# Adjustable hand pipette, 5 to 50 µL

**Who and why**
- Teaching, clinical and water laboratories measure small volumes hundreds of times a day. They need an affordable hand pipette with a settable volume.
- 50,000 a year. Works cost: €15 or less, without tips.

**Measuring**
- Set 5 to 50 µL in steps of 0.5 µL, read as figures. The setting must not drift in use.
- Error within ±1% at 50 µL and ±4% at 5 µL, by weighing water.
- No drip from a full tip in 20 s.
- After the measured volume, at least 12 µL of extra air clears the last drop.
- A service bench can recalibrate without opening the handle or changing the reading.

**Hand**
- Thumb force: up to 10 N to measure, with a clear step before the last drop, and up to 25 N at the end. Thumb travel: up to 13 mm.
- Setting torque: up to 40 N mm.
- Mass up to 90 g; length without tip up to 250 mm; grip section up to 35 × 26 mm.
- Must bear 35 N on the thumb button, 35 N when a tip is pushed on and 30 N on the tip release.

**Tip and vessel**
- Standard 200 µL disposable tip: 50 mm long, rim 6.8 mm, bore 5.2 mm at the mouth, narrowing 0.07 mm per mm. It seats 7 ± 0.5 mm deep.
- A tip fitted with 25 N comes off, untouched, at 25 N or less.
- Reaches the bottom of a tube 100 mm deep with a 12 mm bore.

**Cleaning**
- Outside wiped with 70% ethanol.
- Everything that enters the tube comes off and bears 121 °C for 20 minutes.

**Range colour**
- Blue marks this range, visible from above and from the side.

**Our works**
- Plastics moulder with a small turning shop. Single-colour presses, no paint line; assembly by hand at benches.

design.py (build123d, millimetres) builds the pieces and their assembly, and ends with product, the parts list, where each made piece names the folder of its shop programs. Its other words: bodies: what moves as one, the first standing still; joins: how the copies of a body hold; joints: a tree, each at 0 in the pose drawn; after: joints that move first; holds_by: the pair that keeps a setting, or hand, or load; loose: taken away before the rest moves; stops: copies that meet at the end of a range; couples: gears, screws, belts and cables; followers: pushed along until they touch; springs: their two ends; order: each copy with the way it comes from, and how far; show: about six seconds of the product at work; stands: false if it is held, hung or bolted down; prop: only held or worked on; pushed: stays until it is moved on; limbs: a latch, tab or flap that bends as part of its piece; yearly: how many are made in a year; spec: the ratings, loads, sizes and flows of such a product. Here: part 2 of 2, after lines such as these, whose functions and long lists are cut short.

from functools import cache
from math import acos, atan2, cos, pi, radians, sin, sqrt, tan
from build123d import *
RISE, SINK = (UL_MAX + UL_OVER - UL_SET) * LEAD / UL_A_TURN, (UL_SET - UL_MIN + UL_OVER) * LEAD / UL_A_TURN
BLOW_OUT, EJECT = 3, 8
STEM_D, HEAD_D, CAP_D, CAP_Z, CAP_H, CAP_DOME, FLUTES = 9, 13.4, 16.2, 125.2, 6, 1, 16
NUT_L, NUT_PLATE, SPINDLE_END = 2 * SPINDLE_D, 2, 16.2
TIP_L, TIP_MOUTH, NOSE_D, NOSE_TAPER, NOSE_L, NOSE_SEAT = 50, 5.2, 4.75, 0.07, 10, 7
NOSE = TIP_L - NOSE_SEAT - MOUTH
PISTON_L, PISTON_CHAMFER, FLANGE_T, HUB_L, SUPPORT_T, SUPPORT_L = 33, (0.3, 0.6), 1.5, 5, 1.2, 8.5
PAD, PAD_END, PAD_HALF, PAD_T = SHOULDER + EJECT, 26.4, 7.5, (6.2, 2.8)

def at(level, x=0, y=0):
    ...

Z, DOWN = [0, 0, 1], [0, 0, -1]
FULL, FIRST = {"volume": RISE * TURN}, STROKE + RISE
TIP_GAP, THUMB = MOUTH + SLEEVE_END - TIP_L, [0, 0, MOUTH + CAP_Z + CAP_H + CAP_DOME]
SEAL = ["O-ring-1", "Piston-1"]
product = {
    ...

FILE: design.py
    "order": [
        {"put": ["Inner body-1"]},
        {"group": "counter", "steps": [{"put": ["Counter base-1"]}, {"put": ["Pinion axle-1"], "from": Z, "travel": 16}, {"put": ["Tens wheel-1"], "from": Z, "travel": 16},
                                       {"put": ["Carry pinion-1"], "from": Z, "travel": 16}, {"put": ["Units wheel-1"], "from": Z, "travel": 10}, {"put": ["Click ring-1"], "from": Z, "travel": 6}]},
        {"put": ["@counter"], "from": [0, 1, 0], "travel": 20},
        {"put": ["Travelling nut-1"], "from": [0, 1, 0], "travel": 20},
        {"put": ["Spindle-1"], "from": DOWN, "travel": 100},
        {"put": ["Blow-out spring-1"], "from": Z, "travel": 30},
        {"put": ["Stop sleeve-1"], "from": Z, "travel": 30},
        {"group": "calibrator", "steps": [{"put": ["Calibration nut-1"]}, {"put": ["Friction ring-1"], "from": DOWN, "travel": 9}]},
        {"put": ["@calibrator"], "from": Z, "travel": 12},
        {"put": ["Window-1"], "from": [0, -1, 0], "travel": 6},
        {"put": ["Handle-1"], "from": Z, "travel": 120},
        {"put": ["Lock key-1"], "from": [0, -1, 0], "travel": 10},
        {"put": ["Hook cover-1"], "from": Z, "travel": 8},
        {"put": ["Button-1"], "from": Z, "travel": 35},
        {"put": ["Button cap-1"], "from": Z, "travel": 8},
        # The flange is moulded round the piston, and never pushed on
        {"group": "piston", "steps": [{"put": ["Piston-1"]}, {"put": ["Piston flange-1"], "from": Z, "travel": 8}]},
        {"group": "cylinder", "steps": [{"put": ["Tip cone-1"]}, {"put": ["O-ring-1"], "from": Z, "travel": 35}, {"put": ["Seal support-1"], "from": Z, "travel": 32},
                                        {"put": ["Return spring-1"], "from": Z, "travel": 30}, {"put": ["@piston"], "from": Z, "travel": 45}]},
        {"put": ["@cylinder"], "from": DOWN, "travel": 25},
        {"put": ["Ejector spring-1"], "from": Z, "travel": 40},
        {"put": ["Ejector pusher-1"], "from": Z, "travel": 115},
        {"put": ["Ejector sleeve-1"], "from": DOWN, "travel": 100},
        {"put": ["Tip-1"], "from": DOWN, "travel": 10},
    ],
    "show": [
        {"move": FULL, "seconds": 2},
        {"move": {"plunger": FIRST}, "seconds": 0.7},
        {"move": {"plunger": 0}, "seconds": 0.8},
        {"move": {"plunger": FIRST + BLOW_OUT}, "seconds": 1},
        {"move": {"plunger": 0}, "seconds": 0.5},
        {"move": {"eject": TIP_GAP}, "seconds": 0.3},
        {"move": {"eject": EJECT}, "seconds": 0.8, "steady": True},
        {"move": {"eject": 0, "tip": 20}, "seconds": 0.4},
    ],
    "stands": False,
    "spec": {
        "size": [58, 23, 220], "grams": 75,
        "mates": [["Tip cone-1", "tip cone 200"]],
        # The autoclave takes only the tip, the sleeve and the cone with what is in it; the handle is wiped
        "wetted": ["Tip-1"], "meets": ["water", "ethanol", "autoclave"], "range_c": [4, 40],
        "flows": [{"of": "air", "bar": 0.05, "in": [0, 0, 1], "out": at(SPINDLE_END - FLANGE_T - PISTON_L - 1), "bore": 0.5}],
        "work": [{"drive": "plunger", "by": "finger", "out": "stroke", "travel": FIRST + BLOW_OUT},
                 {"drive": "volume", "by": "finger", "out": "stroke", "travel": RISE + SINK}],
        "loads": [{"on": "Button cap-1", "newtons": 35, "way": DOWN}, {"on": "Ejector pusher-1", "newtons": 30, "way": DOWN, "at": at(PAD + 4, 19)},
                  {"on": "Tip cone-1", "newtons": 35, "way": Z, "at": at(NOSE)}],
        "acts": [
            {"act": "volume dial", "joint": "volume", "from": 0, "to": FULL["volume"], "grip": "Button cap-1", "at": at(CAP_Z + CAP_H / 2, CAP_D / 2), "hold": "Handle-1",
             "by": [["Click ring-1", "Units wheel-1"], ["Spindle-1", "Travelling nut-1"], "Return spring-1"], "curve": [[0, 9], [5, 19], [6, 6], [12, 6], [13, -4], [18, 0], [19, 11], [23, 19], [FULL["volume"], 19]], "source": "worked"},
            # In use the tip stands in a rack and the hand pushes the pipette into it
            {"act": "tip on", "joint": "tip", "from": NOSE_SEAT, "to": 0, "grip": "Tip-1", "at": [2.8, 0, TIP_L - 5], "hold": "Handle-1",
             "by": [["Tip-1", "Tip cone-1"]], "curve": [[NOSE_SEAT, 0], [0.6, 0], [0, 35]], "source": "worked"},
            {"act": "plunger first stop", "joint": "plunger", "from": 0, "to": FIRST, "grip": "Button cap-1", "at": THUMB, "hold": "Handle-1",
             "by": ["Return spring-1", SEAL], "curve": [[0, 5], [FIRST, 7.6]], "source": "worked"},
            {"act": "release to fill", "joint": "plunger", "from": FIRST, "to": 0, "grip": "Button cap-1", "at": THUMB, "hold": "Handle-1",
             "by": ["Return spring-1", SEAL], "curve": [[FIRST, -5.6], [0, -3]], "source": "worked"},
            {"act": "plunger blow-out", "joint": "plunger", "from": FIRST, "to": FIRST + BLOW_OUT, "grip": "Button cap-1", "at": THUMB, "hold": "Handle-1",
             "by": ["Return spring-1", "Blow-out spring-1", SEAL], "curve": [[FIRST, 7.6], [FIRST + 0.05, 17.7], [FIRST + BLOW_OUT, 21.2]], "source": "worked"},
            {"act": "tip eject", "joint": "eject", "from": 0, "to": EJECT, "grip": "Ejector pusher-1", "at": at(PAD + 4.5, 19), "hold": "Handle-1",
             "by": ["Ejector spring-1", ["Tip-1", "Tip cone-1"]], "curve": [[0, 2.4], [TIP_GAP, 3.5], [TIP_GAP + 0.05, 25], [TIP_GAP + 0.6, 3.6], [EJECT, 4.6]], "source": "worked"},
        ],
    },
}
